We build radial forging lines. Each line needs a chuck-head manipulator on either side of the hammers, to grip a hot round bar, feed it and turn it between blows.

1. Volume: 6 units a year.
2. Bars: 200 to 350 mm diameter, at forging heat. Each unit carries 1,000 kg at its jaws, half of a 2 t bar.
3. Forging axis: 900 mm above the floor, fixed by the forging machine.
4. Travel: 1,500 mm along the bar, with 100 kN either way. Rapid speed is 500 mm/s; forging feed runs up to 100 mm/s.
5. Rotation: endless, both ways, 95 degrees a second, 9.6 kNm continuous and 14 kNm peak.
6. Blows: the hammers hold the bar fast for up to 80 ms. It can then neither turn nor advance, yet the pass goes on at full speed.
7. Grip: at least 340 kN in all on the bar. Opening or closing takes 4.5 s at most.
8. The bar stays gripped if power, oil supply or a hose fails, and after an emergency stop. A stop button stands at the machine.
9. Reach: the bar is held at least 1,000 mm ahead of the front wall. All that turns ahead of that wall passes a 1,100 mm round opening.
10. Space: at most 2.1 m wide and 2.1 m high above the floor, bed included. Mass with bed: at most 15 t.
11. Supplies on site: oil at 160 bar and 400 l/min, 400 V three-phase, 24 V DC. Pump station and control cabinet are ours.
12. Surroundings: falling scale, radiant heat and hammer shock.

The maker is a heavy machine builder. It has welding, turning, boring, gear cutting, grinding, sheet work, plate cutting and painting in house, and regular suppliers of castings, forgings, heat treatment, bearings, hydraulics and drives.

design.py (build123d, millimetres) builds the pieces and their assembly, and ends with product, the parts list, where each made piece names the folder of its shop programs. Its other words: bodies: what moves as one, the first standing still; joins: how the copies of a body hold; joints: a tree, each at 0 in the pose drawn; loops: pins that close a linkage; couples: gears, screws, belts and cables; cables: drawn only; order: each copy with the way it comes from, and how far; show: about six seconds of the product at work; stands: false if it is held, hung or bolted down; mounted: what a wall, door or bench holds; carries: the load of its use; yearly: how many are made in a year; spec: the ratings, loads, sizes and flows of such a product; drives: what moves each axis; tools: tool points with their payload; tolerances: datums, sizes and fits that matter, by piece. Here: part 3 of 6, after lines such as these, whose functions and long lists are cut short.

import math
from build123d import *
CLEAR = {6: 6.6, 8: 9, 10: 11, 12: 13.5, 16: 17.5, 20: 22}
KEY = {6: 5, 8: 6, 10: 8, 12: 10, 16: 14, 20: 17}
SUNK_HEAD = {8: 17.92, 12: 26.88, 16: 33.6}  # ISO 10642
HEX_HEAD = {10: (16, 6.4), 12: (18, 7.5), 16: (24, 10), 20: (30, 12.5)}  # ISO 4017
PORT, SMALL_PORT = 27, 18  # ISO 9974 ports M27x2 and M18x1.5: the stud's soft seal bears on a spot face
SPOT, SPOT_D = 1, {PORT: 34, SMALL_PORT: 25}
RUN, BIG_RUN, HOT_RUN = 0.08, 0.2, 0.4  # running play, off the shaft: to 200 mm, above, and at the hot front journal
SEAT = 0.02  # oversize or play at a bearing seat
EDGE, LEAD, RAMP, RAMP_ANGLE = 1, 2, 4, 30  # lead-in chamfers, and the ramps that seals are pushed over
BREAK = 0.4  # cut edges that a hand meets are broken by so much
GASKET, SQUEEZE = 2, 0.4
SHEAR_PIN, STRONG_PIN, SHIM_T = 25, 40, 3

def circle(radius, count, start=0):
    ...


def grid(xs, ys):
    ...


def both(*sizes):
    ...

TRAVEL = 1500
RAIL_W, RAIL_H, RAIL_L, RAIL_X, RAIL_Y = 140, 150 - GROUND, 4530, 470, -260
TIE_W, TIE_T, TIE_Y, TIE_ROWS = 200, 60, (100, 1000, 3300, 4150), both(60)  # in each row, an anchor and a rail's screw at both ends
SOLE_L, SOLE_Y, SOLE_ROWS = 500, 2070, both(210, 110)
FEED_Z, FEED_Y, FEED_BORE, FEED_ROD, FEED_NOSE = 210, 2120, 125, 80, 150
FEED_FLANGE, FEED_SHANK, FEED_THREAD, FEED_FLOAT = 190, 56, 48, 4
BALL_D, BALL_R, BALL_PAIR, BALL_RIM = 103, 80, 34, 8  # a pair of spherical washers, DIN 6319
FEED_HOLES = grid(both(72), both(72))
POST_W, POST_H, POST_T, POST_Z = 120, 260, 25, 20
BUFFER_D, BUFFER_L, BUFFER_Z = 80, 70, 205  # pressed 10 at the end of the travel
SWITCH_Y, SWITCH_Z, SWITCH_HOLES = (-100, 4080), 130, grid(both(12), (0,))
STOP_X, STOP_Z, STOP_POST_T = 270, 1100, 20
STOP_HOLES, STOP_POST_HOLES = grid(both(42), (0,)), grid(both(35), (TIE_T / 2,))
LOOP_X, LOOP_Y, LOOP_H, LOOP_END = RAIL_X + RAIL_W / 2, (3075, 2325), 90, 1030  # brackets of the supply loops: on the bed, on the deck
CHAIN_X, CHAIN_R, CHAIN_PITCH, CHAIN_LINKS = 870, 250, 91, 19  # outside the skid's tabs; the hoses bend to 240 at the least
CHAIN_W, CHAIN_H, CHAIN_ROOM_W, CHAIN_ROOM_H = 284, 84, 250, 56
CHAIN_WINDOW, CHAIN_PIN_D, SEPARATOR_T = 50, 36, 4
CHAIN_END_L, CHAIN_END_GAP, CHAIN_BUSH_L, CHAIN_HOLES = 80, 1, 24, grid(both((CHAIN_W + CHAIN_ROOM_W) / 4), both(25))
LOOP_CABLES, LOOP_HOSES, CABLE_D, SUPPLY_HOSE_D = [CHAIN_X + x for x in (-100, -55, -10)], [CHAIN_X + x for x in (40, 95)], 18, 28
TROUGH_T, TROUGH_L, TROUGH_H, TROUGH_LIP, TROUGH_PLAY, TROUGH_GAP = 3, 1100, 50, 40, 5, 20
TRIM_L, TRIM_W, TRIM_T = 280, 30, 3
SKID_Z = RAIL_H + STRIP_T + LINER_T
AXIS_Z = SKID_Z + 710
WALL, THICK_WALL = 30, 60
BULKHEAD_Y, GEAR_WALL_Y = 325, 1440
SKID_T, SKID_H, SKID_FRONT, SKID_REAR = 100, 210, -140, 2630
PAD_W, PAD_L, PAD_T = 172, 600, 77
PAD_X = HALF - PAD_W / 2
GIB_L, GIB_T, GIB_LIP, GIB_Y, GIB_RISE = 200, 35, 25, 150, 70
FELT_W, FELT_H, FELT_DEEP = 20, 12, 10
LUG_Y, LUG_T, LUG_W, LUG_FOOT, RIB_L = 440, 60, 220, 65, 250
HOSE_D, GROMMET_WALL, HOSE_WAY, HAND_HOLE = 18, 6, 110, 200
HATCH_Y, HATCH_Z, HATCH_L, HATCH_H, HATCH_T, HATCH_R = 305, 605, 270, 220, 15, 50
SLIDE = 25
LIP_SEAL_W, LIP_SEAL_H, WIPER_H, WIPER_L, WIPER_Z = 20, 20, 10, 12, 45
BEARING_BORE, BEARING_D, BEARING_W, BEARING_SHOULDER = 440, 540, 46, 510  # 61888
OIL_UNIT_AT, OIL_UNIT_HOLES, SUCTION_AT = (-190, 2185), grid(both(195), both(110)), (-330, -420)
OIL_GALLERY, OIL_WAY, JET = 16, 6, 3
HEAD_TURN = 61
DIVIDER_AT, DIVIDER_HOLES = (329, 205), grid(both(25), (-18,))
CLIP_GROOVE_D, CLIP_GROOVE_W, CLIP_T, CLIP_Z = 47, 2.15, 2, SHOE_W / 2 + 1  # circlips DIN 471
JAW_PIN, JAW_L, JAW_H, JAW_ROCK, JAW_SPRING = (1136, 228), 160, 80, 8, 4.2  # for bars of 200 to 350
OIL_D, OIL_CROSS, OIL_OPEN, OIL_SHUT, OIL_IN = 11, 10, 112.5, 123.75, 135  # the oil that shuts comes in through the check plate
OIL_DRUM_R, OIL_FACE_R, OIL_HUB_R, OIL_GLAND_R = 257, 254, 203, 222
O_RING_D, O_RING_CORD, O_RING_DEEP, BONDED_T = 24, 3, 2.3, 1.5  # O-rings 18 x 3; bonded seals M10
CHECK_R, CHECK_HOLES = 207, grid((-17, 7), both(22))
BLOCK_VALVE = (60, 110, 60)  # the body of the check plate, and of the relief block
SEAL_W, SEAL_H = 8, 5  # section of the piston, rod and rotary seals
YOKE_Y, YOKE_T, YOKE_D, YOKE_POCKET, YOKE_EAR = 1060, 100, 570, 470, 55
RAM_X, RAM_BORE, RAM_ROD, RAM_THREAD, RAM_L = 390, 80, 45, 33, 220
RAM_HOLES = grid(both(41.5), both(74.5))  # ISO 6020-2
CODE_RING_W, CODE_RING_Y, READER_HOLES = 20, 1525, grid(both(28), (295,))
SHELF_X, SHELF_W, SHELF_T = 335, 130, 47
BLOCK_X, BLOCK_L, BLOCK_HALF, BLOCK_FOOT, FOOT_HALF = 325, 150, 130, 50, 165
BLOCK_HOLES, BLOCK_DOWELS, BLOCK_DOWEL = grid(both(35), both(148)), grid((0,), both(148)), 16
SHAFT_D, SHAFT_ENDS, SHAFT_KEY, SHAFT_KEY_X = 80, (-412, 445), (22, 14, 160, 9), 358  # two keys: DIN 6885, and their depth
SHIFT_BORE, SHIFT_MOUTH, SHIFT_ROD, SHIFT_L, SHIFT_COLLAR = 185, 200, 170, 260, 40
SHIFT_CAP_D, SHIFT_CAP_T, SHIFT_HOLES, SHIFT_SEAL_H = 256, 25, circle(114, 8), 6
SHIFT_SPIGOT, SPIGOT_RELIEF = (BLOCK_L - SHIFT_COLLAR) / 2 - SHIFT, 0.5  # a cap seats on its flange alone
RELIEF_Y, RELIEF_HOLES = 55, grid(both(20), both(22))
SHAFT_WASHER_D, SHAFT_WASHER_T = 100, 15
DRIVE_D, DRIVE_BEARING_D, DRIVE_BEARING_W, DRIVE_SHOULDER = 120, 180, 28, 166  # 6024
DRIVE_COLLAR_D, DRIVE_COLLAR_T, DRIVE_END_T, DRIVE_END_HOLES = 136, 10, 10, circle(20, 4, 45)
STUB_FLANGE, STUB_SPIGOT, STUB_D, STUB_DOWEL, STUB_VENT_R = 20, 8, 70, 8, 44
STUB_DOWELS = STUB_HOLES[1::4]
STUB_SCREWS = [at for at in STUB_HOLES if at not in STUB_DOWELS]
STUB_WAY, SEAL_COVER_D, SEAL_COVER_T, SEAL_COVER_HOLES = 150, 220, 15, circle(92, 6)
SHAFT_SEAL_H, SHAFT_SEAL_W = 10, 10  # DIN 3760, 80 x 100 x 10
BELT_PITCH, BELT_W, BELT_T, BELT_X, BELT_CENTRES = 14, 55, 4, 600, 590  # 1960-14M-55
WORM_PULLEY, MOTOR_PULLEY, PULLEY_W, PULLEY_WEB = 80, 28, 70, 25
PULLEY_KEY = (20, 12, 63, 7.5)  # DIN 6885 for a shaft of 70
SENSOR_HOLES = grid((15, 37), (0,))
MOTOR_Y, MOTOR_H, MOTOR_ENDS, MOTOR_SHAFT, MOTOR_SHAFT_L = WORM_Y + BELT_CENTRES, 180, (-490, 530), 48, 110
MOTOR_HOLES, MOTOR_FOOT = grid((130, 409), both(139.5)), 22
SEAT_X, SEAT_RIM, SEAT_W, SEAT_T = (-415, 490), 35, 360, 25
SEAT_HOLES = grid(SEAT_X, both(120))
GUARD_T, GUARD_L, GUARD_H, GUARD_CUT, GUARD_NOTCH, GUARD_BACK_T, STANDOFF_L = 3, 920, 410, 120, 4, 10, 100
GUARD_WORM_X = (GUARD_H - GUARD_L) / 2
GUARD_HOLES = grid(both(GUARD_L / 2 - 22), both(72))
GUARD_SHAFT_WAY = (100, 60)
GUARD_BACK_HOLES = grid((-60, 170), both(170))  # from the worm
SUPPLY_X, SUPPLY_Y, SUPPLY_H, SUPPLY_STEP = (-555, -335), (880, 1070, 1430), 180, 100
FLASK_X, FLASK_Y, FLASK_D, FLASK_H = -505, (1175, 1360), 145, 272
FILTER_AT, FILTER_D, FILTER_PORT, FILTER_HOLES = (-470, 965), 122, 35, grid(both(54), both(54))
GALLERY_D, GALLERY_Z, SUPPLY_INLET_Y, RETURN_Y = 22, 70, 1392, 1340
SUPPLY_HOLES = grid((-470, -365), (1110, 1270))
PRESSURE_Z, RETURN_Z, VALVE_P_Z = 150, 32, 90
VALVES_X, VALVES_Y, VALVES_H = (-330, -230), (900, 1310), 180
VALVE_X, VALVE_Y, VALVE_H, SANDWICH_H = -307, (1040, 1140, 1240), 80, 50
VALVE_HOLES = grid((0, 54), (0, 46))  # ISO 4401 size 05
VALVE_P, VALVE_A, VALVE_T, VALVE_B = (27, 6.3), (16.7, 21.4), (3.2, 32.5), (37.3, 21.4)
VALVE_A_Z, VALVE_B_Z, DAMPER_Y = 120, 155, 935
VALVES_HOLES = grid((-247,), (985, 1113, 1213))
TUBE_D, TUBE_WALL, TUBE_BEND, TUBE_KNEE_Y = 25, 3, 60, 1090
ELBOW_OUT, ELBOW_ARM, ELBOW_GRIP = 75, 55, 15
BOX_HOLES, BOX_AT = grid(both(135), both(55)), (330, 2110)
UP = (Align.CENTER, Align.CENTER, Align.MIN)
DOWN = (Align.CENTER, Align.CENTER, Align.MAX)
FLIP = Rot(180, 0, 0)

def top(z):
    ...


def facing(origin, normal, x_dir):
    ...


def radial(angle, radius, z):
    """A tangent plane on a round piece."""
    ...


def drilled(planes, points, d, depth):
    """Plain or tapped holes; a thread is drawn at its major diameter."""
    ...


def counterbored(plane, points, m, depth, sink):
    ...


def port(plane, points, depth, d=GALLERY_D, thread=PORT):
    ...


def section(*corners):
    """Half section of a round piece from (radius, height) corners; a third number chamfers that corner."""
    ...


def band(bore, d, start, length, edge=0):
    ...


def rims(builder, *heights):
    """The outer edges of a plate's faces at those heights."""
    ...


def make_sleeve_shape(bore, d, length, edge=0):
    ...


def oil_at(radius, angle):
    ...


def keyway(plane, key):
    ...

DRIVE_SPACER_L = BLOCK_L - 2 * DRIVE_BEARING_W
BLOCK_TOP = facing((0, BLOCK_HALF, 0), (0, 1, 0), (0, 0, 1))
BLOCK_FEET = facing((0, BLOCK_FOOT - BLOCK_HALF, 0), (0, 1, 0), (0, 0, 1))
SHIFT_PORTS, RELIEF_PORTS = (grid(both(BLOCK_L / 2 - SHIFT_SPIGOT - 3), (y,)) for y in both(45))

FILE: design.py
def worm_block(seat, deep, bore, side):
    """The body of both worm blocks, with a seat at each end of its bore: z along the worm, y up; side says where its feet's holes lie."""
    end, floor = BLOCK_L / 2, BLOCK_L / 2 - deep
    with BuildSketch() as outline:
        Rectangle(2 * BLOCK_HALF, 2 * BLOCK_HALF)
        chamfer(outline.vertices().group_by(Axis.Y)[-1], 30)
        with Locations((0, -BLOCK_HALF)):
            Rectangle(2 * FOOT_HALF, BLOCK_FOOT, align=(Align.CENTER, Align.MIN))
    extrude(outline.sketch, BLOCK_L / 2, both=True)
    half = [(0, end), (seat + EDGE, end), (seat, end - EDGE), (seat, floor), (bore, floor)]
    revolve(section(*half, *[(r, -z) for r, z in half[::-1]]), Axis.Z, mode=Mode.SUBTRACT)
    feet = BLOCK_FEET.shift_origin((0, BLOCK_FOOT - BLOCK_HALF, side * (SHELF_X - BLOCK_X)))
    drilled(feet, BLOCK_HOLES, CLEAR[20], BLOCK_FOOT)
    drilled(feet, BLOCK_DOWELS, BLOCK_DOWEL, BLOCK_FOOT)


def make_shift_block():
    end = BLOCK_L / 2
    with BuildPart() as block:
        worm_block(SHIFT_MOUTH / 2, SHIFT_SPIGOT + SPIGOT_RELIEF, SHIFT_BORE / 2, -1)
        drilled([top(end), top(-end)], SHIFT_HOLES, 12, 28)
        port(BLOCK_TOP, SHIFT_PORTS, 62, OIL_D, SMALL_PORT)
        drilled(BLOCK_TOP, RELIEF_PORTS, OIL_D, 62)
        drilled(BLOCK_TOP, SENSOR_HOLES + [(y, x + RELIEF_Y) for x, y in RELIEF_HOLES], 6, 18)
    return block.part


def make_drive_block():
    with BuildPart() as block:
        worm_block(DRIVE_BEARING_D / 2 - SEAT, DRIVE_BEARING_W, DRIVE_SHOULDER / 2, 1)
    return block.part


STUB_X = BLOCK_X + BLOCK_L / 2 + DRIVE_SPACER_L
PULLEY_X, DRIVE_END_X = BELT_X - PULLEY_W / 2, BELT_X + PULLEY_W / 2
KEY_WAY = SHAFT_D / 2 + SHAFT_KEY[1] - SHAFT_KEY[3] + 0.4


def make_drive_bush():
    """Turns the worm's shaft by two keys, and lets it slide."""
    collar, r = BLOCK_X - BLOCK_L / 2, (DRIVE_D + SEAT) / 2
    bore, start = (SHAFT_D + RUN) / 2, collar - DRIVE_COLLAR_T
    with BuildPart() as bush:
        revolve(section((bore, start, EDGE), (DRIVE_COLLAR_D / 2, start, EDGE), (DRIVE_COLLAR_D / 2, collar), (r, collar), (r, STUB_X, EDGE), (bore, STUB_X, EDGE)), Axis.Z)
        with Locations((0, 0, start)):
            Box(2 * KEY_WAY, SHAFT_KEY[0] + RUN, STUB_X - start, align=UP, mode=Mode.SUBTRACT)
        drilled(top(STUB_X), STUB_SCREWS, 10, 26)
        drilled(top(STUB_X), STUB_DOWELS, STUB_DOWEL, 18)
    return bush.part


def make_pulley_shaft():
    """Flanged to the drive bush through the side wall, it carries the belt's pulley outside the oil."""
    r, flange, end = SHAFT_D / 2, STUB_X + STUB_FLANGE, DRIVE_END_X - 1
    with BuildPart() as shaft:
        revolve(section((0, STUB_X - STUB_SPIGOT), (r, STUB_X - STUB_SPIGOT, EDGE), (r, STUB_X), (DRIVE_COLLAR_D / 2, STUB_X, EDGE), (DRIVE_COLLAR_D / 2, flange, EDGE),
                        (r, flange), (r, PULLEY_X, LEAD), (STUB_D / 2, PULLEY_X), (STUB_D / 2, end, EDGE), (0, end)), Axis.Z)
        keyway(radial(180, STUB_D / 2, BELT_X), PULLEY_KEY)
        drilled(top(flange), STUB_SCREWS, CLEAR[10], STUB_FLANGE)
        drilled(top(flange), STUB_DOWELS, STUB_DOWEL, STUB_FLANGE)
        drilled(top(flange), circle(STUB_VENT_R, 2), OIL_WAY, STUB_FLANGE)  # the sliding shaft breathes here
        drilled(top(end), DRIVE_END_HOLES, 8, 22)
    return shaft.part


def make_seal_cover():
    """It is centred on the pulley shaft before its screws are tightened."""
    seat, lip, floor = SHAFT_D / 2 + SHAFT_SEAL_H, SHAFT_D / 2 + 5, SEAL_COVER_T - SHAFT_SEAL_W - EDGE
    with BuildPart() as cover:
        revolve(section((lip, 0), (SEAL_COVER_D / 2, 0), (SEAL_COVER_D / 2, SEAL_COVER_T, EDGE), (seat, SEAL_COVER_T, EDGE), (seat, floor), (lip, floor)), Axis.Z)
        drilled(top(SEAL_COVER_T), SEAL_COVER_HOLES, CLEAR[8], SEAL_COVER_T)
    return cover.part


def make_seal_gasket():
    with BuildPart() as gasket:
        revolve(band(STUB_WAY, SEAL_COVER_D, 0, GASKET), Axis.Z)
        drilled(top(GASKET), SEAL_COVER_HOLES, CLEAR[8], GASKET)
    return gasket.part


def make_drive_end_plate():
    with BuildPart() as plate:
        Cylinder(SHAFT_WASHER_D / 2, DRIVE_END_T, align=UP)
        drilled(top(DRIVE_END_T), DRIVE_END_HOLES, CLEAR[8], DRIVE_END_T)
    return plate.part


def make_motor_seat():
    with BuildPart() as seat:
        with BuildSketch():
            with Locations((sum(SEAT_X) / 2, 0)):
                RectangleRounded(SEAT_X[1] - SEAT_X[0] + 2 * SEAT_RIM, SEAT_W, 10)
            with Locations(*SEAT_HOLES):
                SlotOverall(45, 18, rotation=90, mode=Mode.SUBTRACT)  # slots, to tension the belt
        extrude(amount=SEAT_T)
        chamfer(rims(seat, 0, SEAT_T), BREAK)
        drilled(top(SEAT_T), MOTOR_HOLES, 12, SEAT_T)
    return seat.part


def guard_outline(less=0):
    with BuildSketch() as outline:
        Rectangle(GUARD_L - 2 * less, GUARD_H - 2 * less)
        chamfer(outline.vertices(), GUARD_CUT - less * (2 - math.sqrt(2)))
    return outline.sketch


def guard_sides():
    """Where each side's bend begins, the way out from there, and the side's length."""
    for edge in guard_outline(2 * GUARD_T).edges():
        out = edge.tangent_at().cross(Vector(0, 0, 1))
        yield edge.center(), out * math.copysign(1, out.dot(edge.center())), edge.length - 2 * GUARD_NOTCH


def make_belt_guard():
    """A tray with eight folded sides; x runs rearward, z outward"""
    t, deep = GUARD_T, STANDOFF_L + GUARD_T - 1
    with BuildSketch(Plane.XZ) as side:
        Polygon((-1, 0), (-1, -t), (t, -t), (t, -deep), (2 * t, -deep), (2 * t, 0), align=None)
        for x, z, radius in ((2 * t, 0, 2 * t), (t, -t, t)):
            fillet(side.vertices().sort_by_distance((x, z))[0], radius)
    with BuildPart() as guard:
        extrude(guard_outline(2 * t), -t)
        for middle, out, length in list(guard_sides()):
            extrude(facing(middle, (0, 0, 1), out) * side.sketch, length / 2, both=True)
        drilled(Plane.XY, GUARD_HOLES, CLEAR[8], t)
    return guard.part


def make_guard_back():
    """Lies on the side wall, carries the guard and closes it toward the motor"""
    with BuildPart() as back:
        with BuildSketch():
            add(guard_outline())
            with Locations((GUARD_WORM_X, 0)):
                Circle(SEAL_COVER_D / 2 + 5, mode=Mode.SUBTRACT)
            with Locations((GUARD_WORM_X + BELT_CENTRES, 0)):
                SlotOverall(*GUARD_SHAFT_WAY, mode=Mode.SUBTRACT)  # the motor slides, to tension the belt
        extrude(amount=GUARD_BACK_T)
        chamfer(rims(back, 0, GUARD_BACK_T), BREAK)
        drilled(Plane((GUARD_WORM_X, 0, GUARD_BACK_T)), GUARD_BACK_HOLES, CLEAR[8], GUARD_BACK_T)
        drilled(top(GUARD_BACK_T), GUARD_HOLES, 8, GUARD_BACK_T)
    return back.part


# ================================================================ manifolds and tubes
def block_face(axis, at):
    """A side of a manifold; its points are (along, up)."""
    return Plane.YZ.offset(at) if axis == "x" else Plane.XZ.offset(-at)


FILTER_IN, FILTER_OUT = FILTER_AT[0] + FILTER_PORT, FILTER_AT[0] - FILTER_PORT


def make_supply_manifold():
    """Oil comes in at the right, passes the filter and both accumulators, and leaves at the left."""
    (left, right), (nose, step, tail) = SUPPLY_X, SUPPLY_Y
    with BuildPart() as block:
        with BuildSketch(Plane.YZ.offset(left)):
            Polygon((nose, 0), (tail, 0), (tail, SUPPLY_H), (step, SUPPLY_H), (step, SUPPLY_STEP), (nose, SUPPLY_STEP), align=None)
        extrude(amount=right - left)
        for x in (FILTER_IN, FILTER_OUT):
            for y in (nose, tail):
                port(block_face("y", y), [(x, GALLERY_Z)], (tail - nose) / 2)
            drilled(top(SUPPLY_STEP), [(x, FILTER_AT[1])], 15, SUPPLY_STEP - GALLERY_Z)
        for y in FLASK_Y:
            port(top(SUPPLY_H), [(FLASK_X, y)], SUPPLY_H - GALLERY_Z, d=15)
        port(block_face("x", right), [(SUPPLY_INLET_Y, GALLERY_Z)], right - FILTER_IN, d=15)
        port(block_face("x", left), [(FLASK_Y[1], PRESSURE_Z)], FLASK_X - left, d=13)
        port(block_face("x", left), [(RETURN_Y, RETURN_Z)], right - left)
        port(block_face("x", right), [(RETURN_Y, RETURN_Z)], right - left)
        drilled(Plane((*FILTER_AT, SUPPLY_STEP)), FILTER_HOLES, 10, 18)
        counterbored(top(SUPPLY_H), SUPPLY_HOLES, 12, SUPPLY_H, SUPPLY_H - 50)
    return block.part


VALVE_P_X, VALVE_T_X = VALVE_X + VALVE_P[0], VALVE_X + VALVE_T[0]


def make_valve_manifold():
    """Three valve faces to ISO 4401 size 05: spindle slide, worm shift and grip."""
    (left, right), (nose, tail) = VALVES_X, VALVES_Y
    with BuildPart() as block:
        with Locations((left, nose)):
            Box(right - left, tail - nose, VALVES_H, align=Align.MIN)
        for point in ((VALVE_P_X, VALVE_P_Z), (VALVE_T_X, RETURN_Z)):
            port(block_face("y", nose), [point], (tail - nose) / 2)
            port(block_face("y", tail), [point], (tail - nose) / 2)
        port(block_face("x", right), [(DAMPER_Y, RETURN_Z)], right - VALVE_T_X, d=15)
        for y in VALVE_Y:
            face = Plane((VALVE_X, y, VALVES_H))
            drilled(face, VALVE_HOLES, 6, 16)
            drilled(face, [VALVE_P], 11, VALVES_H - VALVE_P_Z)
            drilled(face, [VALVE_T], 11, VALVES_H - RETURN_Z)
            for (px, py), z in ((VALVE_A, VALVE_A_Z), (VALVE_B, VALVE_B_Z)):
                drilled(face, [(px, py)], 11, VALVES_H - z + 6)
                port(block_face("x", right), [(y + py, z)], right - VALVE_X - px, d=OIL_CROSS, thread=SMALL_PORT)
        counterbored(top(VALVES_H), VALVES_HOLES, 12, VALVES_H, VALVES_H - 50)
    return block.part

def tube_corners(y, z, end_x, end_z):
    """From an elbow on the supply manifold, round the filter, to an elbow on the valve manifold."""
    x, nose, arm = SUPPLY_X[0] - ELBOW_OUT, VALVES_Y[0] - ELBOW_OUT, ELBOW_ARM - ELBOW_GRIP
    knee = [(x, TUBE_KNEE_Y, z)] if z != end_z else []
    return [(x, y - arm, z), *knee, (x, nose, end_z), (end_x - arm, nose, end_z)]


PRESSURE_TUBE = tube_corners(FLASK_Y[1], PRESSURE_Z, VALVE_P_X, VALVE_P_Z)
RETURN_TUBE = tube_corners(RETURN_Y, RETURN_Z, VALVE_T_X, RETURN_Z)


def make_tube(corners):
    with BuildPart() as tube:
        with BuildLine() as path:
            FilletPolyline(*corners, radius=TUBE_BEND)
        with BuildSketch(Plane(corners[0], z_dir=(0, -1, 0))):
            Circle(TUBE_D / 2)
            Circle(TUBE_D / 2 - TUBE_WALL, mode=Mode.SUBTRACT)
        sweep(path=path.line)
    return tube.part


def make_pressure_tube():
    return make_tube(PRESSURE_TUBE)


def make_return_tube():
    return make_tube(RETURN_TUBE)


# ================================================================ standard parts
def hexagon(across, start, length):
    with BuildSketch(top(start)) as flats:
        RegularPolygon(across / 2, 6, major_radius=False)
    return extrude(flats.sketch, length, mode=Mode.PRIVATE)


def make_cap_screw(m, length):
    head = {6: 10, 8: 13}.get(m, 1.5 * m + (m == 10))
    with BuildPart() as screw:
        revolve(section((0, -length), (m / 2, -length, 0.6), (m / 2, 0), (head / 2, 0), (head / 2, m, m / 10), (0, m)), Axis.Z)
        add(hexagon(KEY[m], m / 2, m), mode=Mode.SUBTRACT)
    return screw.part


def make_sunk_screw(m, length):
    with BuildPart() as screw:
        revolve(section((0, -length), (m / 2, -length, 0.6), (m / 2, (m - SUNK_HEAD[m]) / 2), (SUNK_HEAD[m] / 2, 0), (0, 0)), Axis.Z)
        add(hexagon(5 * m / 8, -m / 2.5, m), mode=Mode.SUBTRACT)
    return screw.part


def make_hex_bolt(m, length):
    with BuildPart() as bolt:
        add(hexagon(HEX_HEAD[m][0], 0, HEX_HEAD[m][1]))
        revolve(section((0, -length), (m / 2, -length, 0.6), (m / 2, 0), (0, 0)), Axis.Z)
    return bolt.part


def make_set_screw(m, length):
    with BuildPart() as screw:
        revolve(section((0, -length), (m / 2, -length, 0.6), (m / 2, 0), (0, 0)), Axis.Z)
        add(hexagon(m / 2, -0.4 * m, m), mode=Mode.SUBTRACT)
    return screw.part


def make_nut(m):
    with BuildPart() as nut:
        add(hexagon(5 * round(0.305 * m), 0, 0.8 * m))
        Hole(m / 2)
    return nut.part


def make_dowel(d, length):
    with BuildPart() as dowel:
        revolve(section((0, 0), (d / 2, 0, d / 10), (d / 2, length, d / 10), (0, length)), Axis.Z)
    return dowel.part


def make_pull_dowel(d, length):
    """ISO 8735, m6; the thread for the puller looks up."""
    r = d / 2 + 0.008
    with BuildPart() as dowel:
        revolve(section((0, 0), (r, 0, d / 10), (r, length, EDGE), (0, length)), Axis.Z)
        drilled(top(length), [(0, 0)], *{25: (16, 24), 40: (20, 30)}[d])
    return dowel.part


def make_circlip():
    """DIN 471, for the shoe's pin."""
    with BuildPart() as clip:
        with BuildSketch():
            with Locations((-1.3, 0)):
                Circle(CLIP_GROOVE_D / 2 + 3.8)
            with Locations((CLIP_GROOVE_D / 2 + 2.5, 0)):
                RectangleRounded(9, 16, 2)
                Rectangle(12, 3, mode=Mode.SUBTRACT)
                with Locations(*grid((1,), both(4.5))):
                    Circle(1.25, mode=Mode.SUBTRACT)
            Circle(CLIP_GROOVE_D / 2, mode=Mode.SUBTRACT)
        extrude(amount=CLIP_T)
    return clip.part


def make_nipple():
    """DIN 71412 A"""
    with BuildPart() as nipple:
        revolve(section((0, -6), (4, -6, 0.6), (4, 0), (3.5, 3), (2.2, 6), (3.25, 8), (2, 11), (0, 11)), Axis.Z)
        add(hexagon(9, 0, 3))
    return nipple.part


def make_standoff():
    with BuildPart() as standoff:
        add(hexagon(13, 0, STANDOFF_L))
        revolve(section((0, -GUARD_BACK_T), (4, -GUARD_BACK_T, 0.6), (4, 0), (0, 0)), Axis.Z)
        drilled(top(STANDOFF_L), [(0, 0)], 8, 20)
    return standoff.part


def make_ball_washer(seat):
    """One of a pair, which stands on z = 0: the seat below, or the ball on it."""
    r = BALL_D / 2
    with BuildPart() as washer:
        with BuildSketch(Plane.XZ):
            with Locations((r, 0)):
                Rectangle(r - FEED_SHANK / 2 - (FEED_FLOAT + 1 if seat else 1), BALL_PAIR - BALL_RIM * seat, align=(Align.MAX, Align.MIN))
            with Locations((0, BALL_PAIR - BALL_RIM + math.sqrt(BALL_R**2 - (r - 2) ** 2))):
                Circle(BALL_R, mode=Mode.SUBTRACT if seat else Mode.INTERSECT)
        revolve(axis=Axis.Z)
    return washer.part


def make_way_wiper():
    with BuildPart() as felt:
        Box(PAD_W, FELT_H, FELT_W, align=(Align.CENTER, Align.MAX, Align.CENTER))
    return felt.part


def make_o_ring():
    with BuildPart() as ring:
        Torus((O_RING_D - O_RING_CORD) / 2, O_RING_CORD / 2)
    return ring.part


def make_earth_lug():
    with BuildPart() as lug:
        Cylinder(8, 2, align=UP)
        Box(30, 8, 2, align=(Align.MAX, Align.CENTER, Align.MIN))
        with Locations(Location((-30, 0, 5), (0, 90, 0))):
            Cylinder(4.5, 15, align=UP)
        Hole(4.2)
    return lug.part


def make_key(key):
    width, height, length, depth = key
    with BuildPart() as bar:
        with BuildSketch(top(-depth)):
            SlotOverall(length, width)
        extrude(amount=height)
    return bar.part


def make_eye_bolt():
    """DIN 580 M12"""
    with BuildPart() as bolt:
        revolve(section((0, -20), (6, -20, 1), (6, 0), (15, 0), (15, 5), (4, 11), (0, 11)), Axis.Z)
        with Locations(Location((0, 0, 26), (0, 90, 0))):
            Torus(21, 6)
    return bolt.part


def make_disc_spring():
    """DIN 2093 B 80, pressed from its free height of 5.3."""
    with BuildPart() as disc:
        revolve(section((40, 0), (40, 3), (20.5, JAW_SPRING), (20.5, JAW_SPRING - 3)), Axis.Z)
    return disc.part


def make_ball_bearing(bore, d, width, outer):
    """One ring of a deep-groove bearing; the row of balls is drawn with the inner ring."""
    middle, ball = (bore + d) / 4, (d - bore) / 7
    with BuildPart() as ring:
        with BuildSketch(Plane.XZ):
            with Locations(((d / 2, width / 2) if outer else (bore / 2, width / 2))):
                Rectangle((d - bore) / 6, width, align=(Align.MAX if outer else Align.MIN, Align.CENTER))
            with Locations((middle, width / 2)):
                Circle(ball + 0.05 * outer, mode=Mode.SUBTRACT if outer else Mode.ADD)
        revolve(axis=Axis.Z)
    return ring.part


# Taper roller bearing 30216, from its data sheet
CONE_BORE = 80 - 0.015  # bore, at its low limit
CONE_OD = 140  # outside diameter
CONE_T = 28.25  # width in all, back to back
CONE_B = 26  # width of the inner ring
CONE_CW = 22  # width of the outer ring
CONE_RI = 2.5  # inner ring: corner radius at the back, smallest
CONE_RO = 2.0  # outer ring: corner radius at the back, smallest
CONE_ROLLER = 14.1  # roller diameter, middle
CONE_N = 21  # rollers
CONE_ANGLE = 15.996  # outer raceway from the axis
CONE_LEAN = 14.195  # roller axis from the shaft's axis
CONE_APEX = -202.961  # height where the cones meet
CONE_S = 224.28  # from there to the roller's middle


def make_cone_outer_ring():
    slope = math.tan(math.radians(CONE_ANGLE))
    with BuildPart() as ring:
        Cylinder(CONE_OD / 2, CONE_CW, align=(Align.CENTER, Align.CENTER, Align.MIN))
        fillet(ring.edges().filter_by(GeomType.CIRCLE).sort_by(Axis.Z)[0], CONE_RO)
        Cone(0.04 - CONE_APEX * slope, 0.04 + (CONE_CW - CONE_APEX) * slope, CONE_CW, align=(Align.CENTER, Align.CENTER, Align.MIN), mode=Mode.SUBTRACT)
    return ring.part


def make_cone_inner_ring():
    half = math.radians(CONE_ANGLE - CONE_LEAN)  # the roller's own taper
    slope = math.tan(math.radians(CONE_LEAN) - half)
    long = 0.68 * CONE_B
    low, high = CONE_T - 0.87 * CONE_B, CONE_T - 0.19 * CONE_B  # the raceway lies between two ribs
    r_low, r_high = (low - CONE_APEX) * slope + 0.05, (high - CONE_APEX) * slope + 0.05
    cage = (CONE_BORE + CONE_OD) / 4 + 0.2 * CONE_ROLLER
    flare = 0.41 * CONE_B * math.tan(math.radians(CONE_LEAN))
    with BuildPart() as ring:
        with Locations((0, 0, (low + high) / 2)):
            Cone(cage - flare, cage + flare, 0.82 * CONE_B)
            Cone(cage - flare - 0.12 * CONE_ROLLER, cage + flare - 0.12 * CONE_ROLLER, 0.82 * CONE_B, mode=Mode.SUBTRACT)
        with Locations(*[Rot(0, 0, 360 * k / CONE_N) * Pos(0, 0, CONE_APEX) * Rot(0, CONE_LEAN, 0) * Pos(0, 0, CONE_S) for k in range(CONE_N)]):
            Cone((CONE_S - long / 2) * math.tan(half), (CONE_S + long / 2) * math.tan(half), long)
        with BuildSketch(Plane.XZ):
            Polygon((CONE_BORE / 2, CONE_T - CONE_B), (r_low + 0.12 * CONE_ROLLER, CONE_T - CONE_B), (r_low + 0.12 * CONE_ROLLER, low), (r_low, low), (r_high, high),
                    (r_high + 0.35 * CONE_ROLLER, high), (r_high + 0.35 * CONE_ROLLER, CONE_T), (CONE_BORE / 2, CONE_T), align=None)
        revolve(axis=Axis.Z)
        fillet(ring.edges().filter_by(GeomType.CIRCLE).group_by(Axis.Z)[-1].sort_by(SortBy.RADIUS)[0], CONE_RI)
    return ring.part


def make_seal(d, deeper, width=SEAL_W, squeeze=1):
    """A seal that fills its groove and bears on the face of diameter d."""
    return make_sleeve_shape(*sorted((d - math.copysign(2 * squeeze, deeper), d + 2 * deeper)), width)


def make_lip_seal(d, height=LIP_SEAL_H, width=LIP_SEAL_W):
    """Its open side, at z = 0, faces the oil."""
    r, outer, wall = d / 2 - 0.075 * height, d / 2 + height + 0.2, height / 5
    with BuildPart() as seal:
        revolve(section((outer, 0), (outer, width), (r + wall, width), (r, 0.3 * width), (r + 1.5 * wall, 0.15 * width), (r + 2 * wall, 0.75 * width),
                        (outer - wall, 0.75 * width), (outer - wall, 0)), Axis.Z)
    return seal.part


# ================================================================ bought units
FEED_PISTON, FEED_HEAD = 80, 70
FEED_BARREL = TRAVEL + FEED_PISTON + 2 * FEED_HEAD
FEED_VALVE = (FEED_BARREL - 110, 110, 150)


def make_feed_barrel():
    """z runs rearward from the flange's face, y up."""
    with BuildPart() as barrel:
        Box(FEED_FLANGE, FEED_FLANGE, 30, align=UP)
        revolve(section((0, -40), (FEED_NOSE / 2, -40, 2), (FEED_NOSE / 2, FEED_BARREL, 5), (0, FEED_BARREL)), Axis.Z)
        with Locations((-70, 0, FEED_VALVE[0])):
            Box(FEED_VALVE[2], FEED_VALVE[1], 180, align=(Align.MAX, Align.CENTER, Align.CENTER))
        revolve(section((0, -40), (FEED_ROD / 2, -40), (FEED_ROD / 2, FEED_HEAD), (FEED_BORE / 2, FEED_HEAD), (FEED_BORE / 2, FEED_BARREL - FEED_HEAD),
                        (0, FEED_BARREL - FEED_HEAD)), Axis.Z, mode=Mode.SUBTRACT)
        drilled(top(30), FEED_HOLES, CLEAR[20], 30)
    return barrel.part


FEED_SHOULDER = LUG_Y + LUG_T + BALL_PAIR - FEED_Y
FEED_STEP = LUG_Y - BALL_PAIR - FEED_Y  # the nut seats here, so that the rod can tilt and float in the lug


def make_feed_rod():
    rod, piston, tip = (FEED_ROD - RUN) / 2, (FEED_BORE - RUN) / 2, FEED_STEP - 50
    with BuildPart() as ram:
        revolve(section((0, tip), (FEED_THREAD / 2, tip, 3), (FEED_THREAD / 2, FEED_STEP), (FEED_SHANK / 2, FEED_STEP), (FEED_SHANK / 2, FEED_SHOULDER),
                        (rod, FEED_SHOULDER), (rod, FEED_HEAD), (piston, FEED_HEAD), (piston, FEED_HEAD + FEED_PISTON), (0, FEED_HEAD + FEED_PISTON)), Axis.Z)
    return ram.part


RAM_SHOULDER, RAM_PISTON, RAM_HEAD, RAM_FLANGE = GEAR_WALL_Y - YOKE_Y, 50, 115, 25


def make_slide_barrel():
    """ISO 6020-2, rear flange; z runs forward from the gear wall."""
    room = RAM_PISTON / 2 + SLIDE
    with BuildPart() as barrel:
        Box(RAM_HEAD, 180, RAM_FLANGE, align=UP)
        with Locations((0, 0, RAM_FLANGE), (0, 0, RAM_L - 45)):
            Box(RAM_HEAD, RAM_HEAD, 45, align=UP)
        Cylinder(RAM_BORE / 2 + 10, RAM_L, align=UP)
        Hole(RAM_ROD / 2)
        with Locations((0, 0, RAM_L / 2)):
            Cylinder(RAM_BORE / 2, 2 * room, mode=Mode.SUBTRACT)
        drilled(top(RAM_FLANGE), RAM_HOLES, CLEAR[16], RAM_FLANGE)
    return barrel.part


def make_slide_rod():
    rod, tip = (RAM_ROD - RUN) / 2, RAM_SHOULDER + YOKE_T + 35
    with BuildPart() as ram:
        revolve(section((0, -35), (rod, -35, 2), (rod, RAM_SHOULDER), (RAM_THREAD / 2, RAM_SHOULDER), (RAM_THREAD / 2, tip, 2), (0, tip)), Axis.Z)
        with Locations((0, 0, RAM_L / 2)):
            Cylinder((RAM_BORE - RUN) / 2, RAM_PISTON)
    return ram.part


MOTOR_KEY = (14, 9, 70, 5.5)
MOTOR_BOX = (230, 270)


def make_motor_stator():
    """z along the shaft, y up; brake and encoder lie under the long cowl."""
    left, right = MOTOR_ENDS
    with BuildPart() as motor:
        revolve(section((0, left), (MOTOR_H - 40, left), (MOTOR_H - 10, left + 12), (MOTOR_H, left + 40), (MOTOR_H, -130), (150, -130), (150, right - 50),
                        (165, right - 50), (165, right - 25), (70, right), (0, right)), Axis.Z)
        with BuildSketch(top(-130)):
            with PolarLocations(160, 24, 7.5):
                Rectangle(32, 8)
        extrude(amount=right + 80)
        with Locations(*[(y, -MOTOR_H, x) for x, y in MOTOR_HOLES]):
            Box(70, MOTOR_FOOT, 70, align=(Align.CENTER, Align.MIN, Align.CENTER))
        with Locations(*[(0.72 * y, -MOTOR_H, x) for x, y in MOTOR_HOLES]):
            Box(30, 80, 70, align=(Align.CENTER, Align.MIN, Align.CENTER))
        with Locations((0, 140, MOTOR_BOX[0])):
            Box(170, 130, 170, align=(Align.CENTER, Align.MIN, Align.CENTER))
        with BuildSketch(top(left)):
            for radius in (120, 90, 60):
                Circle(radius)
                Circle(radius - 15, mode=Mode.SUBTRACT)
        extrude(amount=4, mode=Mode.SUBTRACT)
        revolve(section((0, -200), (30, -200), (30, -60), (96, -60), (96, 290), (30, 290), (30, right - 10), (MOTOR_SHAFT / 2 + 0.05, right - 10),
                        (MOTOR_SHAFT / 2 + 0.05, right), (0, right)), Axis.Z, mode=Mode.SUBTRACT)
        drilled(facing((0, MOTOR_FOOT - MOTOR_H, 0), (0, 1, 0), (0, 0, 1)), MOTOR_HOLES, 14.5, MOTOR_FOOT)
    return motor.part


def make_motor_rotor():
    right, r = MOTOR_ENDS[1], MOTOR_SHAFT / 2
    with BuildPart() as rotor:
        revolve(section((0, -199.9), (29.95, -199.9), (29.95, -50), (95, -50), (95, 280), (29.95, 280), (29.95, right - 10.1), (r, right - 10.1),
                        (r, right + MOTOR_SHAFT_L, 1), (0, right + MOTOR_SHAFT_L)), Axis.Z)
        add(radial(0, r, BELT_X).location * make_key(MOTOR_KEY))
    return rotor.part


def pulley_radius(teeth):
    return teeth * BELT_PITCH / math.pi / 2 - 1.4


SET_SCREW_R, SET_SCREW_L = MOTOR_SHAFT / 2 + MOTOR_KEY[1] - MOTOR_KEY[3], 20


def make_pulley(teeth, bore, key, web=0):
    """The large one has a web, the small one flanges and a set screw over its key."""
    with BuildPart() as pulley:
        with BuildSketch():
            Circle(pulley_radius(teeth))
            with PolarLocations(pulley_radius(teeth) - 1.5, teeth):
                Circle(4.5, mode=Mode.SUBTRACT)
        extrude(amount=PULLEY_W)
        if web:
            revolve(band(bore + 60, 2 * pulley_radius(teeth) - 50, 0, PULLEY_W - web), Axis.Z, mode=Mode.SUBTRACT)
        else:
            with Locations((0, 0, 0), (0, 0, PULLEY_W - 4)):
                Cylinder(pulley_radius(teeth) + 7, 4, align=UP)
            drilled(radial(0, pulley_radius(teeth), PULLEY_W / 2), [(0, 0)], 8, pulley_radius(teeth) - bore / 2)
        Hole(bore / 2)
        Box(bore / 2 + key[1] - key[3] + 0.4, key[0], 3 * PULLEY_W, align=(Align.MIN, Align.CENTER, Align.CENTER), mode=Mode.SUBTRACT)
    return pulley.part


def belt_outline(more):
    big, small = pulley_radius(WORM_PULLEY) + more, pulley_radius(MOTOR_PULLEY) + more
    sin = (big - small) / BELT_CENTRES
    cos = math.sqrt(1 - sin * sin)
    with BuildSketch() as outline:
        with BuildLine():
            ThreePointArc((big * sin, big * cos), (-big, 0), (big * sin, -big * cos))
            ThreePointArc((BELT_CENTRES + small * sin, small * cos), (BELT_CENTRES + small, 0), (BELT_CENTRES + small * sin, -small * cos))
            for side in (-1, 1):
                Line((big * sin, side * big * cos), (BELT_CENTRES + small * sin, side * small * cos))
        make_face()
    return outline.sketch


def make_belt():
    with BuildPart() as belt:
        extrude(belt_outline(BELT_T), BELT_W / 2, both=True)
        extrude(belt_outline(0.05), BELT_W / 2, both=True, mode=Mode.SUBTRACT)
    return belt.part


def flask(d, start, end):
    """The shell of a diaphragm accumulator."""
    with BuildSketch(Plane.XZ) as shell:
        with Locations((0, start)):
            Rectangle(d / 2, end - start, align=(Align.MIN, Align.MIN))
        fillet(shell.vertices().group_by(Axis.X)[-1], 0.42 * d)
    revolve(shell.sketch, Axis.Z)


def make_accumulator():
    with BuildPart() as vessel:
        flask(FLASK_D, 52, FLASK_H - 22)
        revolve(section((0, 0), (18, 0), (18, 45), (34, 58), (0, 58)), Axis.Z)
        revolve(stud(PORT, 16), Axis.Z)
        add(hexagon(46, 0, 28))
        drilled(top(FLASK_H - 22), [(0, 0)], 16, 16)
    return vessel.part


def make_gas_cap():
    with BuildPart() as cap:
        revolve(section((0, -12), (8, -12), (8, 0), (15, 0), (15, 22, 3), (0, 22)), Axis.Z)
    return cap.part


def make_damper():
    with BuildPart() as vessel:
        flask(100, 22, 135)
        revolve(section((0, -ELBOW_GRIP), (TUBE_D / 2, -ELBOW_GRIP), (TUBE_D / 2, 12), (22, 26), (10, 135), (10, 148, 2), (0, 148)), Axis.Z)
    return vessel.part


FILTER_FOOT, FILTER_BASE, FILTER_BOWL, FILTER_HEAD, FILTER_THREAD, FILTER_SPIGOT = 18, 52, 142, 85, 100, 15


def make_filter_base():
    with BuildPart() as base:
        with BuildSketch():
            RectangleRounded(132, 132, 12)
        extrude(amount=FILTER_FOOT)
        Cylinder(FILTER_D / 2 + 2, FILTER_BASE, align=UP)
        drilled(top(FILTER_FOOT), FILTER_HOLES, CLEAR[10], FILTER_FOOT)
        drilled(Plane.XY, grid(both(FILTER_PORT), (0,)), 15, FILTER_BASE)
        drilled(top(FILTER_BASE), [(0, 0)], FILTER_THREAD, FILTER_SPIGOT + 4)
    return base.part


def make_filter_bowl():
    with BuildPart() as bowl:
        Cylinder(FILTER_D / 2, FILTER_BOWL, align=UP)
        with Locations((0, 0, -FILTER_SPIGOT)):
            Cylinder(FILTER_THREAD / 2, FILTER_BOWL + 2 * FILTER_SPIGOT, align=UP)
    return bowl.part


def make_filter_head():
    r = FILTER_D / 2 + 2
    with BuildPart() as head:
        revolve(section((0, 0), (r, 0), (r, 38, 2), (r - 6, 38), (r - 6, 48), (r - 2, 48), (r - 2, 62, 2), (r - 8, 62), (r - 8, FILTER_HEAD, 8), (0, FILTER_HEAD)), Axis.Z)
        with BuildSketch(Plane.XZ):
            Polygon((-25, FILTER_HEAD), (35, FILTER_HEAD), (30, FILTER_HEAD + 22), (-5, FILTER_HEAD + 44), (-25, FILTER_HEAD + 40), align=None)
            with Locations((0, FILTER_HEAD + 18)):
                Circle(11, mode=Mode.SUBTRACT)
        extrude(amount=12, both=True)
        drilled(Plane.XY, [(0, 0)], FILTER_THREAD, FILTER_SPIGOT + 4)
    return head.part


VALVE_MIDDLE, VALVE_BODY, SOLENOID, SOLENOID_Z = (27, 23), (100, 70), 98, 38
VALVE_WAYS = [VALVE_P, VALVE_A, VALVE_T, VALVE_B]


def valve_socket(side):
    return facing((VALVE_MIDDLE[0] + side * SOLENOID, VALVE_MIDDLE[1] - 32, SOLENOID_Z), (0, -1, 0), (1, 0, 0))


def make_valve(side):
    """On its ISO 4401 face, from the first screw hole, with the solenoid on the left (-1) or right (1)."""
    with BuildPart() as valve:
        with Locations(VALVE_MIDDLE):
            Box(*VALVE_BODY, VALVE_H, align=UP)
            with Locations(Location((0, 0, SOLENOID_Z), (0, 90 * side, 0))):
                Cylinder(28, SOLENOID + 25, align=UP)
        with Locations(valve_socket(side)):
            Box(30, 30, 10, align=DOWN)
            Box(18, 18, 8, align=DOWN, mode=Mode.SUBTRACT)
        counterbored(top(VALVE_H), VALVE_HOLES, 6, VALVE_H, VALVE_H - 30)
        drilled(Plane.XY, VALVE_WAYS, 11, 20)
    return valve.part


def make_sandwich_plate(cartridge):
    """Lies under a valve; its cartridge stands out at the left."""
    with BuildPart() as plate:
        with Locations(VALVE_MIDDLE):
            Box(*VALVE_BODY, SANDWICH_H, align=UP)
        add(facing((VALVE_MIDDLE[0] - VALVE_BODY[0] / 2, VALVE_MIDDLE[1], SANDWICH_H / 2), (-1, 0, 0), (0, 1, 0)).location * hexagon(30, 0, cartridge))
        drilled(top(SANDWICH_H), VALVE_HOLES, CLEAR[6], SANDWICH_H)
        drilled(top(SANDWICH_H), VALVE_WAYS, 11, SANDWICH_H)
    return plate.part


METER_SOCKET = facing((VALVE_MIDDLE[0], VALVE_MIDDLE[1] + VALVE_BODY[1] / 2, SANDWICH_H / 2), (0, 1, 0), (1, 0, 0))


def make_stroke_meter():
    """Counts the oil that shuts the grip, and so gives the sleeve's position."""
    with BuildPart() as meter:
        add(make_sandwich_plate(12))
        add(METER_SOCKET.location * hexagon(19, 0, 16))
    return meter.part


def make_block_valve(holes, ways):
    """A cartridge valve in its body, with the oil ways in its face."""
    with BuildPart() as valve:
        Box(*BLOCK_VALVE, align=UP)
        chamfer(valve.edges().group_by(Axis.Z)[-1], 2)
        counterbored(top(BLOCK_VALVE[2]), holes, 6, BLOCK_VALVE[2], BLOCK_VALVE[2] - 30)
        drilled(Plane.XY, ways, OIL_D, 20)
    return valve.part


def make_relief_block():
    return make_block_valve(RELIEF_HOLES, [(y - RELIEF_Y, x) for x, y in RELIEF_PORTS])


def make_check_plate():
    ways = [(x - CHECK_R, y) for angle in (OIL_OPEN, OIL_SHUT, OIL_IN) for x, y in oil_at(OIL_HUB_R, angle - OIL_SHUT)]
    with BuildPart() as plate:
        add(make_block_valve(CHECK_HOLES, ways))
        port(top(BLOCK_VALVE[2]), [(0, 0)], 45, OIL_WAY, SMALL_PORT)
    return plate.part


def stud(m, length):
    """Half section of a stud below the port's face; those of ISO 9974 have a collar with a soft seal, the small ones a taper thread."""
    collar = [(m / 2, -SPOT), (SPOT_D[m] / 2 - 1, -SPOT), (SPOT_D[m] / 2 - 1, 0)] if m in SPOT_D else [(m / 2, 0)]
    return section((0, -length), (m / 2, -length, 1), *collar, (0, 0))


def make_grip_accumulator():
    with BuildPart() as vessel:
        revolve(stud(SMALL_PORT, 14), Axis.Z)
        add(hexagon(27, 0, 12))
        revolve(section((0, 12), (25, 12, 3), (25, 210, 3), (8, 210), (8, 225), (0, 225)), Axis.Z)
    return vessel.part


OIL_UNIT_FOOT, OIL_PUMP_AT, OIL_PUMP_L, OIL_FILTER_AT, OIL_FILTER_H = 10, (SUCTION_AT[0] - OIL_UNIT_AT[0], 0), 190, (-10, -60), 200


def make_oil_unit():
    """Gear pump under its motor, filter and fan cooler, piped on one foot."""
    with BuildPart() as unit:
        Box(420, 250, OIL_UNIT_FOOT, align=UP)
        with Locations(OIL_PUMP_AT):
            Box(80, OIL_PUMP_L, 100, align=UP)
            with Locations((10, 0, 100)):
                Cylinder(65, 190, align=UP)
        with Locations(OIL_FILTER_AT):
            Cylinder(45, OIL_FILTER_H - 20, align=UP)
            add(hexagon(27, OIL_FILTER_H - 20, 20))
        with Locations((110, 0)):
            Box(120, 230, 260, align=UP)
        drilled(Plane.YZ.offset(170), [(0, 150)], 190, 15)
        drilled(top(OIL_UNIT_FOOT), OIL_UNIT_HOLES, CLEAR[8], OIL_UNIT_FOOT)
    return unit.part


def make_valve_plug():
    with BuildPart() as plug:
        Box(32, 32, 34, align=UP)
        fillet(plug.edges().filter_by(Axis.Z), 4)
        Box(18, 18, 8, align=DOWN)
        with Locations(Location((16, 0, 18), (0, 90, 0))):
            Cylinder(10, 20, align=UP)
    return plug.part


def make_elbow():
    """ISO 8434-1 swivel elbow: the stud along z, the tube's nut along x."""
    with BuildPart() as elbow:
        revolve(stud(PORT, 16), Axis.Z)
        Cylinder(15, ELBOW_OUT, align=UP)
        add(hexagon(41, 0, 14))
        add(hexagon(46, 24, 26))
        with Locations((0, 0, ELBOW_OUT)):
            Box(38, 38, 38)
        arm = Plane((0, 0, ELBOW_OUT), x_dir=(0, 1, 0), z_dir=(1, 0, 0))
        add(arm.location * hexagon(46, ELBOW_ARM - 26, 26))
        with Locations(arm):
            Cylinder(17, ELBOW_ARM, align=UP)
        drilled(arm.offset(ELBOW_ARM), [(0, 0)], TUBE_D, ELBOW_GRIP)
        drilled(arm.offset(ELBOW_ARM), [(0, 0)], 17, ELBOW_ARM)
        drilled(Plane.XY, [(0, 0)], 15, ELBOW_OUT + 7)
    return elbow.part


def make_hose_fitting(m):
    with BuildPart() as fitting:
        revolve(stud(m, 14), Axis.Z)
        Cylinder(0.55 * m, 2 * m, align=UP)
        for start, length in ((0, 0.55 * m), (0.8 * m, 0.8 * m)):
            add(hexagon(round(4 * m / 3), start, length))
        Hole(0.3 * m)
    return fitting.part


def make_port_plug():
    with BuildPart() as plug:
        revolve(stud(PORT, 16), Axis.Z)
        revolve(section((0, 0), (16, 0), (16, 4, 1), (0, 4)), Axis.Z)
        add(hexagon(12, -6, 12), mode=Mode.SUBTRACT)
    return plug.part


GAUGE_OUT = 120


def make_stand_pipe():
    """Oil level gauge: the stud along z, the glass along y, a drain cock at its foot."""
    with BuildPart() as gauge:
        revolve(section((0, -HATCH_T), (PORT / 2, -HATCH_T, 1), (PORT / 2, 0), (10, 0), (10, GAUGE_OUT), (0, GAUGE_OUT)), Axis.Z)
        for z in (0, 45, 80):
            add(hexagon(32, z, 16))
        upright = Plane((0, 0, GAUGE_OUT), x_dir=(1, 0, 0), z_dir=(0, 1, 0)).location
        add(upright * revolve(section((0, -175), (8, -175), (12, -160), (12, -20), (18, -20), (18, 20), (11, 20), (11, 40), (17, 48), (17, 85), (7, 92), (7, 110, 2), (0, 110)),
                              Axis.Z, mode=Mode.PRIVATE))
        for z in (-165, -125, -45):
            add(upright * hexagon(32, z, 20))
    return gauge.part


DIVIDER_OUTLETS, FERRULE_END = ((-25, 16), (-25, 0), (0, 0)), 100  # to the sleeve, the lever and the shoe


def make_divider():
    """Progressive grease divider: an inlet nipple, three hose ferrules, and caps on the cross-ported outlets."""
    with BuildPart() as divider:
        Box(75, 56, 60, align=UP)
        for face in (facing((0, 28, 30), (0, 1, 0), (1, 0, 0)), top(60)):
            for x, y in grid((-25, 0, 25), (0, 16)):
                add(face.location * Pos(x, y) * hexagon(12, 0, 14))
        with Locations(*DIVIDER_OUTLETS):
            Cylinder(5.5, FERRULE_END, align=UP)
        add(facing((-37.5, 10, 30), (-1, 0, 0), (0, 1, 0)).location * make_nipple())
        counterbored(top(60), DIVIDER_HOLES, 6, 60, 30)
    return divider.part


def make_reader():
    with BuildPart() as head:
        with Locations((0, BEARING_D / 2 + 1)):
            Box(80, 40, 30, align=(Align.CENTER, Align.MIN, Align.MIN))
        drilled(top(30), READER_HOLES, CLEAR[6], 30)
    return head.part


def make_shift_sensor():
    """Stands on the shift block and looks down at the piston's end."""
    with BuildPart() as sensor:
        with Locations((5, 0)):
            Box(135, 30, 30, align=(Align.MIN, Align.CENTER, Align.MIN))
        with Locations((128, 0)):
            Cylinder(9, BLOCK_HALF - SHIFT_ROD / 2 - 2, align=DOWN)
        drilled(top(30), SENSOR_HOLES, CLEAR[6], 30)
    return sensor.part


def make_limit_switch():
    with BuildPart() as switch:
        with Locations((0, -12)):
            Box(40, 60, 30, align=(Align.CENTER, Align.MIN, Align.MIN))
        drilled(top(30), SWITCH_HOLES, CLEAR[6], 30)
    return switch.part


def make_buffer():
    with BuildPart() as buffer:
        revolve(section((0, -20), (6, -20, 1), (6, 0), (BUFFER_D / 2, 0), (BUFFER_D / 2 - 8, BUFFER_L, 6), (0, BUFFER_L)), Axis.Z)
    return buffer.part


BOX_SOCKETS = grid((-90, -54, -18, 18, 54, 90), (-45, 0, 45))


def make_junction_box():
    """The keyed sockets stand on its lid."""
    with BuildPart() as box:
        Box(300, 140, 5, align=UP)
        with BuildSketch():
            RectangleRounded(240, 160, 8)
        extrude(amount=110)
        with Locations((0, 0, 5)):
            Box(234, 154, 100, align=UP, mode=Mode.SUBTRACT)
            Box(200, 45, 45, align=UP)  # terminal rail
        for x, y in BOX_SOCKETS:
            add(Pos(x, y) * hexagon(26, 110, 20))
        drilled(top(130), BOX_SOCKETS, 18, 15)
        drilled(top(5), BOX_HOLES, CLEAR[8], 5)
    return box.part


def make_stop_station():
    with BuildPart() as station:
        Box(100, 30, 8, align=UP)
        with BuildSketch():
            RectangleRounded(68, 68, 6)
        extrude(amount=55)
        drilled(top(8), STOP_HOLES, CLEAR[6], 8)
    return station.part


def make_stop_button():
    with BuildPart() as button:
        revolve(section((0, 0), (14, 0), (14, 18), (20, 18), (20, 32, 5), (0, 32)), Axis.Z)
    return button.part


def make_gland_fitting():
    with BuildPart() as gland:
        revolve(section((0, -15), (SMALL_PORT / 2, -15, 1), (SMALL_PORT / 2, 0), (11, 0), (11, 26, 3), (0, 26)), Axis.Z)
        add(hexagon(24, 0, 16))
        Hole(5)
    return gland.part


def make_grommet(d):
    r, hole = d / 2, d / 2 + GROMMET_WALL + 0.3
    with BuildPart() as grommet:
        revolve(section((r, -WALL), (hole, -WALL), (hole, 0), (r + 12, 0), (r + 12, 5, 2), (r, 5)), Axis.Z)
    return grommet.part


CHAIN_BEND = math.pi * CHAIN_R
CHAIN_RUNS = [(CHAIN_LINKS * CHAIN_PITCH - CHAIN_BEND - more) / 2 for more in both(LOOP_Y[0] - LOOP_Y[1] + CHAIN_END_GAP)]  # lower, upper


def along_chain(length):
    """The place on the chain's middle line so far from its fixed end."""
    bent = min(max(length - CHAIN_RUNS[0], 0), CHAIN_BEND)
    return Rot(0, 0, math.degrees(bent / CHAIN_R)) * Pos(length - CHAIN_RUNS[0] - bent, -CHAIN_R)


def chain_band(height):
    with BuildSketch() as outline:
        Circle(CHAIN_R + height / 2)
        Circle(CHAIN_R - height / 2, mode=Mode.SUBTRACT)
        split(bisect_by=Plane.YZ)
        for run, y in zip(CHAIN_RUNS, both(CHAIN_R)):
            with Locations((0, y)):
                Rectangle(run, height, align=(Align.MAX, Align.CENTER))
    return outline.sketch


def make_energy_chain():
    """About the middle of its bend, x ahead, y up, z to the left."""
    lines = [CHAIN_X - x for x in LOOP_CABLES + LOOP_HOSES]
    links, room = chain_band(CHAIN_H), chain_band(CHAIN_ROOM_H)
    with BuildPart() as chain:
        extrude(links, CHAIN_W / 2, both=True)
        extrude(room, CHAIN_ROOM_W / 2, both=True, mode=Mode.SUBTRACT)
        for left, right in zip(lines, lines[1:]):
            extrude(Pos(0, 0, (left + right) / 2) * room, SEPARATOR_T / 2, both=True)
        pins = [along_chain(k * CHAIN_PITCH) for k in range(1, CHAIN_LINKS)]
        with Locations(*pins):
            Box(CHAIN_WINDOW, 1.5 * CHAIN_H, CHAIN_ROOM_W, mode=Mode.SUBTRACT)  # between the cross bars, which snap open
            with Locations(*[(0, 0, z) for z in both(CHAIN_W / 2)]):
                Cylinder(CHAIN_PIN_D / 2, 2 * EDGE, mode=Mode.SUBTRACT)
    return chain.part


def make_chain_end():
    """The chain's end frame; its face at z = 0 has four threaded steel bushes."""
    with BuildPart() as end:
        Box(CHAIN_W, CHAIN_H, CHAIN_END_L, align=UP)
        Box(CHAIN_ROOM_W, CHAIN_ROOM_H, CHAIN_END_L, align=UP, mode=Mode.SUBTRACT)
        drilled(Plane.XY, CHAIN_HOLES, 8, CHAIN_BUSH_L)
    return end.part


def make_edge_strip():
    """Covers the rear trough's cut end, where the lines come in."""
    with BuildPart() as strip:
        with BuildSketch(Plane.YZ) as angle:
            with Locations((TRIM_T, 0)):
                Rectangle(TRIM_W, TROUGH_T + TRIM_T, align=(Align.MAX, Align.MIN))
            fillet(angle.vertices().group_by(Axis.Y)[-1], LEAD)
            Rectangle(TRIM_W, TROUGH_T, align=(Align.MAX, Align.MIN), mode=Mode.SUBTRACT)
        extrude(amount=TRIM_L / 2, both=True)
    return strip.part


# ================================================================ where the copies stand
def front(y):
    """On the spindle's axis, z pointing forward."""
    return Pos(0, y, AXIS_Z) * Rot(90, 0, 0)


def spun(y):
    return front(y) * Rot(0, 0, HEAD_TURN)


def across(x, y, z):
    """z pointing to the right, y up."""
    return Pos(x, y, z) * Plane.YZ.location


def outside(side, x, y, z):
    """On the left (-1) or right (1), z pointing outward, y up."""
    return facing((side * x, y, z), (side, 0, 0), (0, side, 0)).location


def on(places, points, z=0):
    return [place * Pos(x, y, z) for place in (places if isinstance(places, list) else [places]) for x, y in points]


def behind(places, points, z=0):
    return [place * FLIP for place in on(places, points, z)]


def lifted(places, *heights):
    return on(places, [(0, 0)], heights[0]) if len(heights) == 1 else [places * Pos(0, 0, z) for z in heights]


SIDES = (-1, 1)
RAILS = [Pos(side * RAIL_X, RAIL_Y, 0) for side in SIDES]
POSTS = [rail * facing((0, RAIL_L, POST_Z), (0, 1, 0), (-1, 0, 0)).location for rail in RAILS]
SWITCHES = [outside(1, RAIL_X + RAIL_W / 2, y, SWITCH_Z) for y in SWITCH_Y]
FEED = facing((0, FEED_Y, FEED_Z), (0, 1, 0), (-1, 0, 0)).location

TIES, SOLE = [Pos(0, y, 0) for y in TIE_Y], Pos(0, SOLE_Y, 0)
BALLS = [Pos(0, LUG_Y + LUG_T, FEED_Z) * Rot(-90, 0, 0), Pos(0, LUG_Y, FEED_Z) * Rot(90, 0, 0)]
STOP_POST = TIES[3] * facing((STOP_X, TIE_W / 2, 0), (0, 1, 0), (-1, 0, 0)).location
STOP = STOP_POST * Pos(0, STOP_Z, STOP_POST_T)
PAD_SIDES = grid(SIDES, SIDES)  # left or right, front or rear
PADS = [Pos(side * PAD_X, SKID_FRONT + PAD_L / 2 if end < 0 else SKID_REAR - PAD_L / 2, SKID_Z) * Rot(0, 0, 90 + 90 * end) for side, end in PAD_SIDES]
GIBS = [pad * outside(side * end, PAD_W / 2 + SHIM_T, GIB_Y, 0) for pad, (side, end) in zip(PADS, PAD_SIDES)]
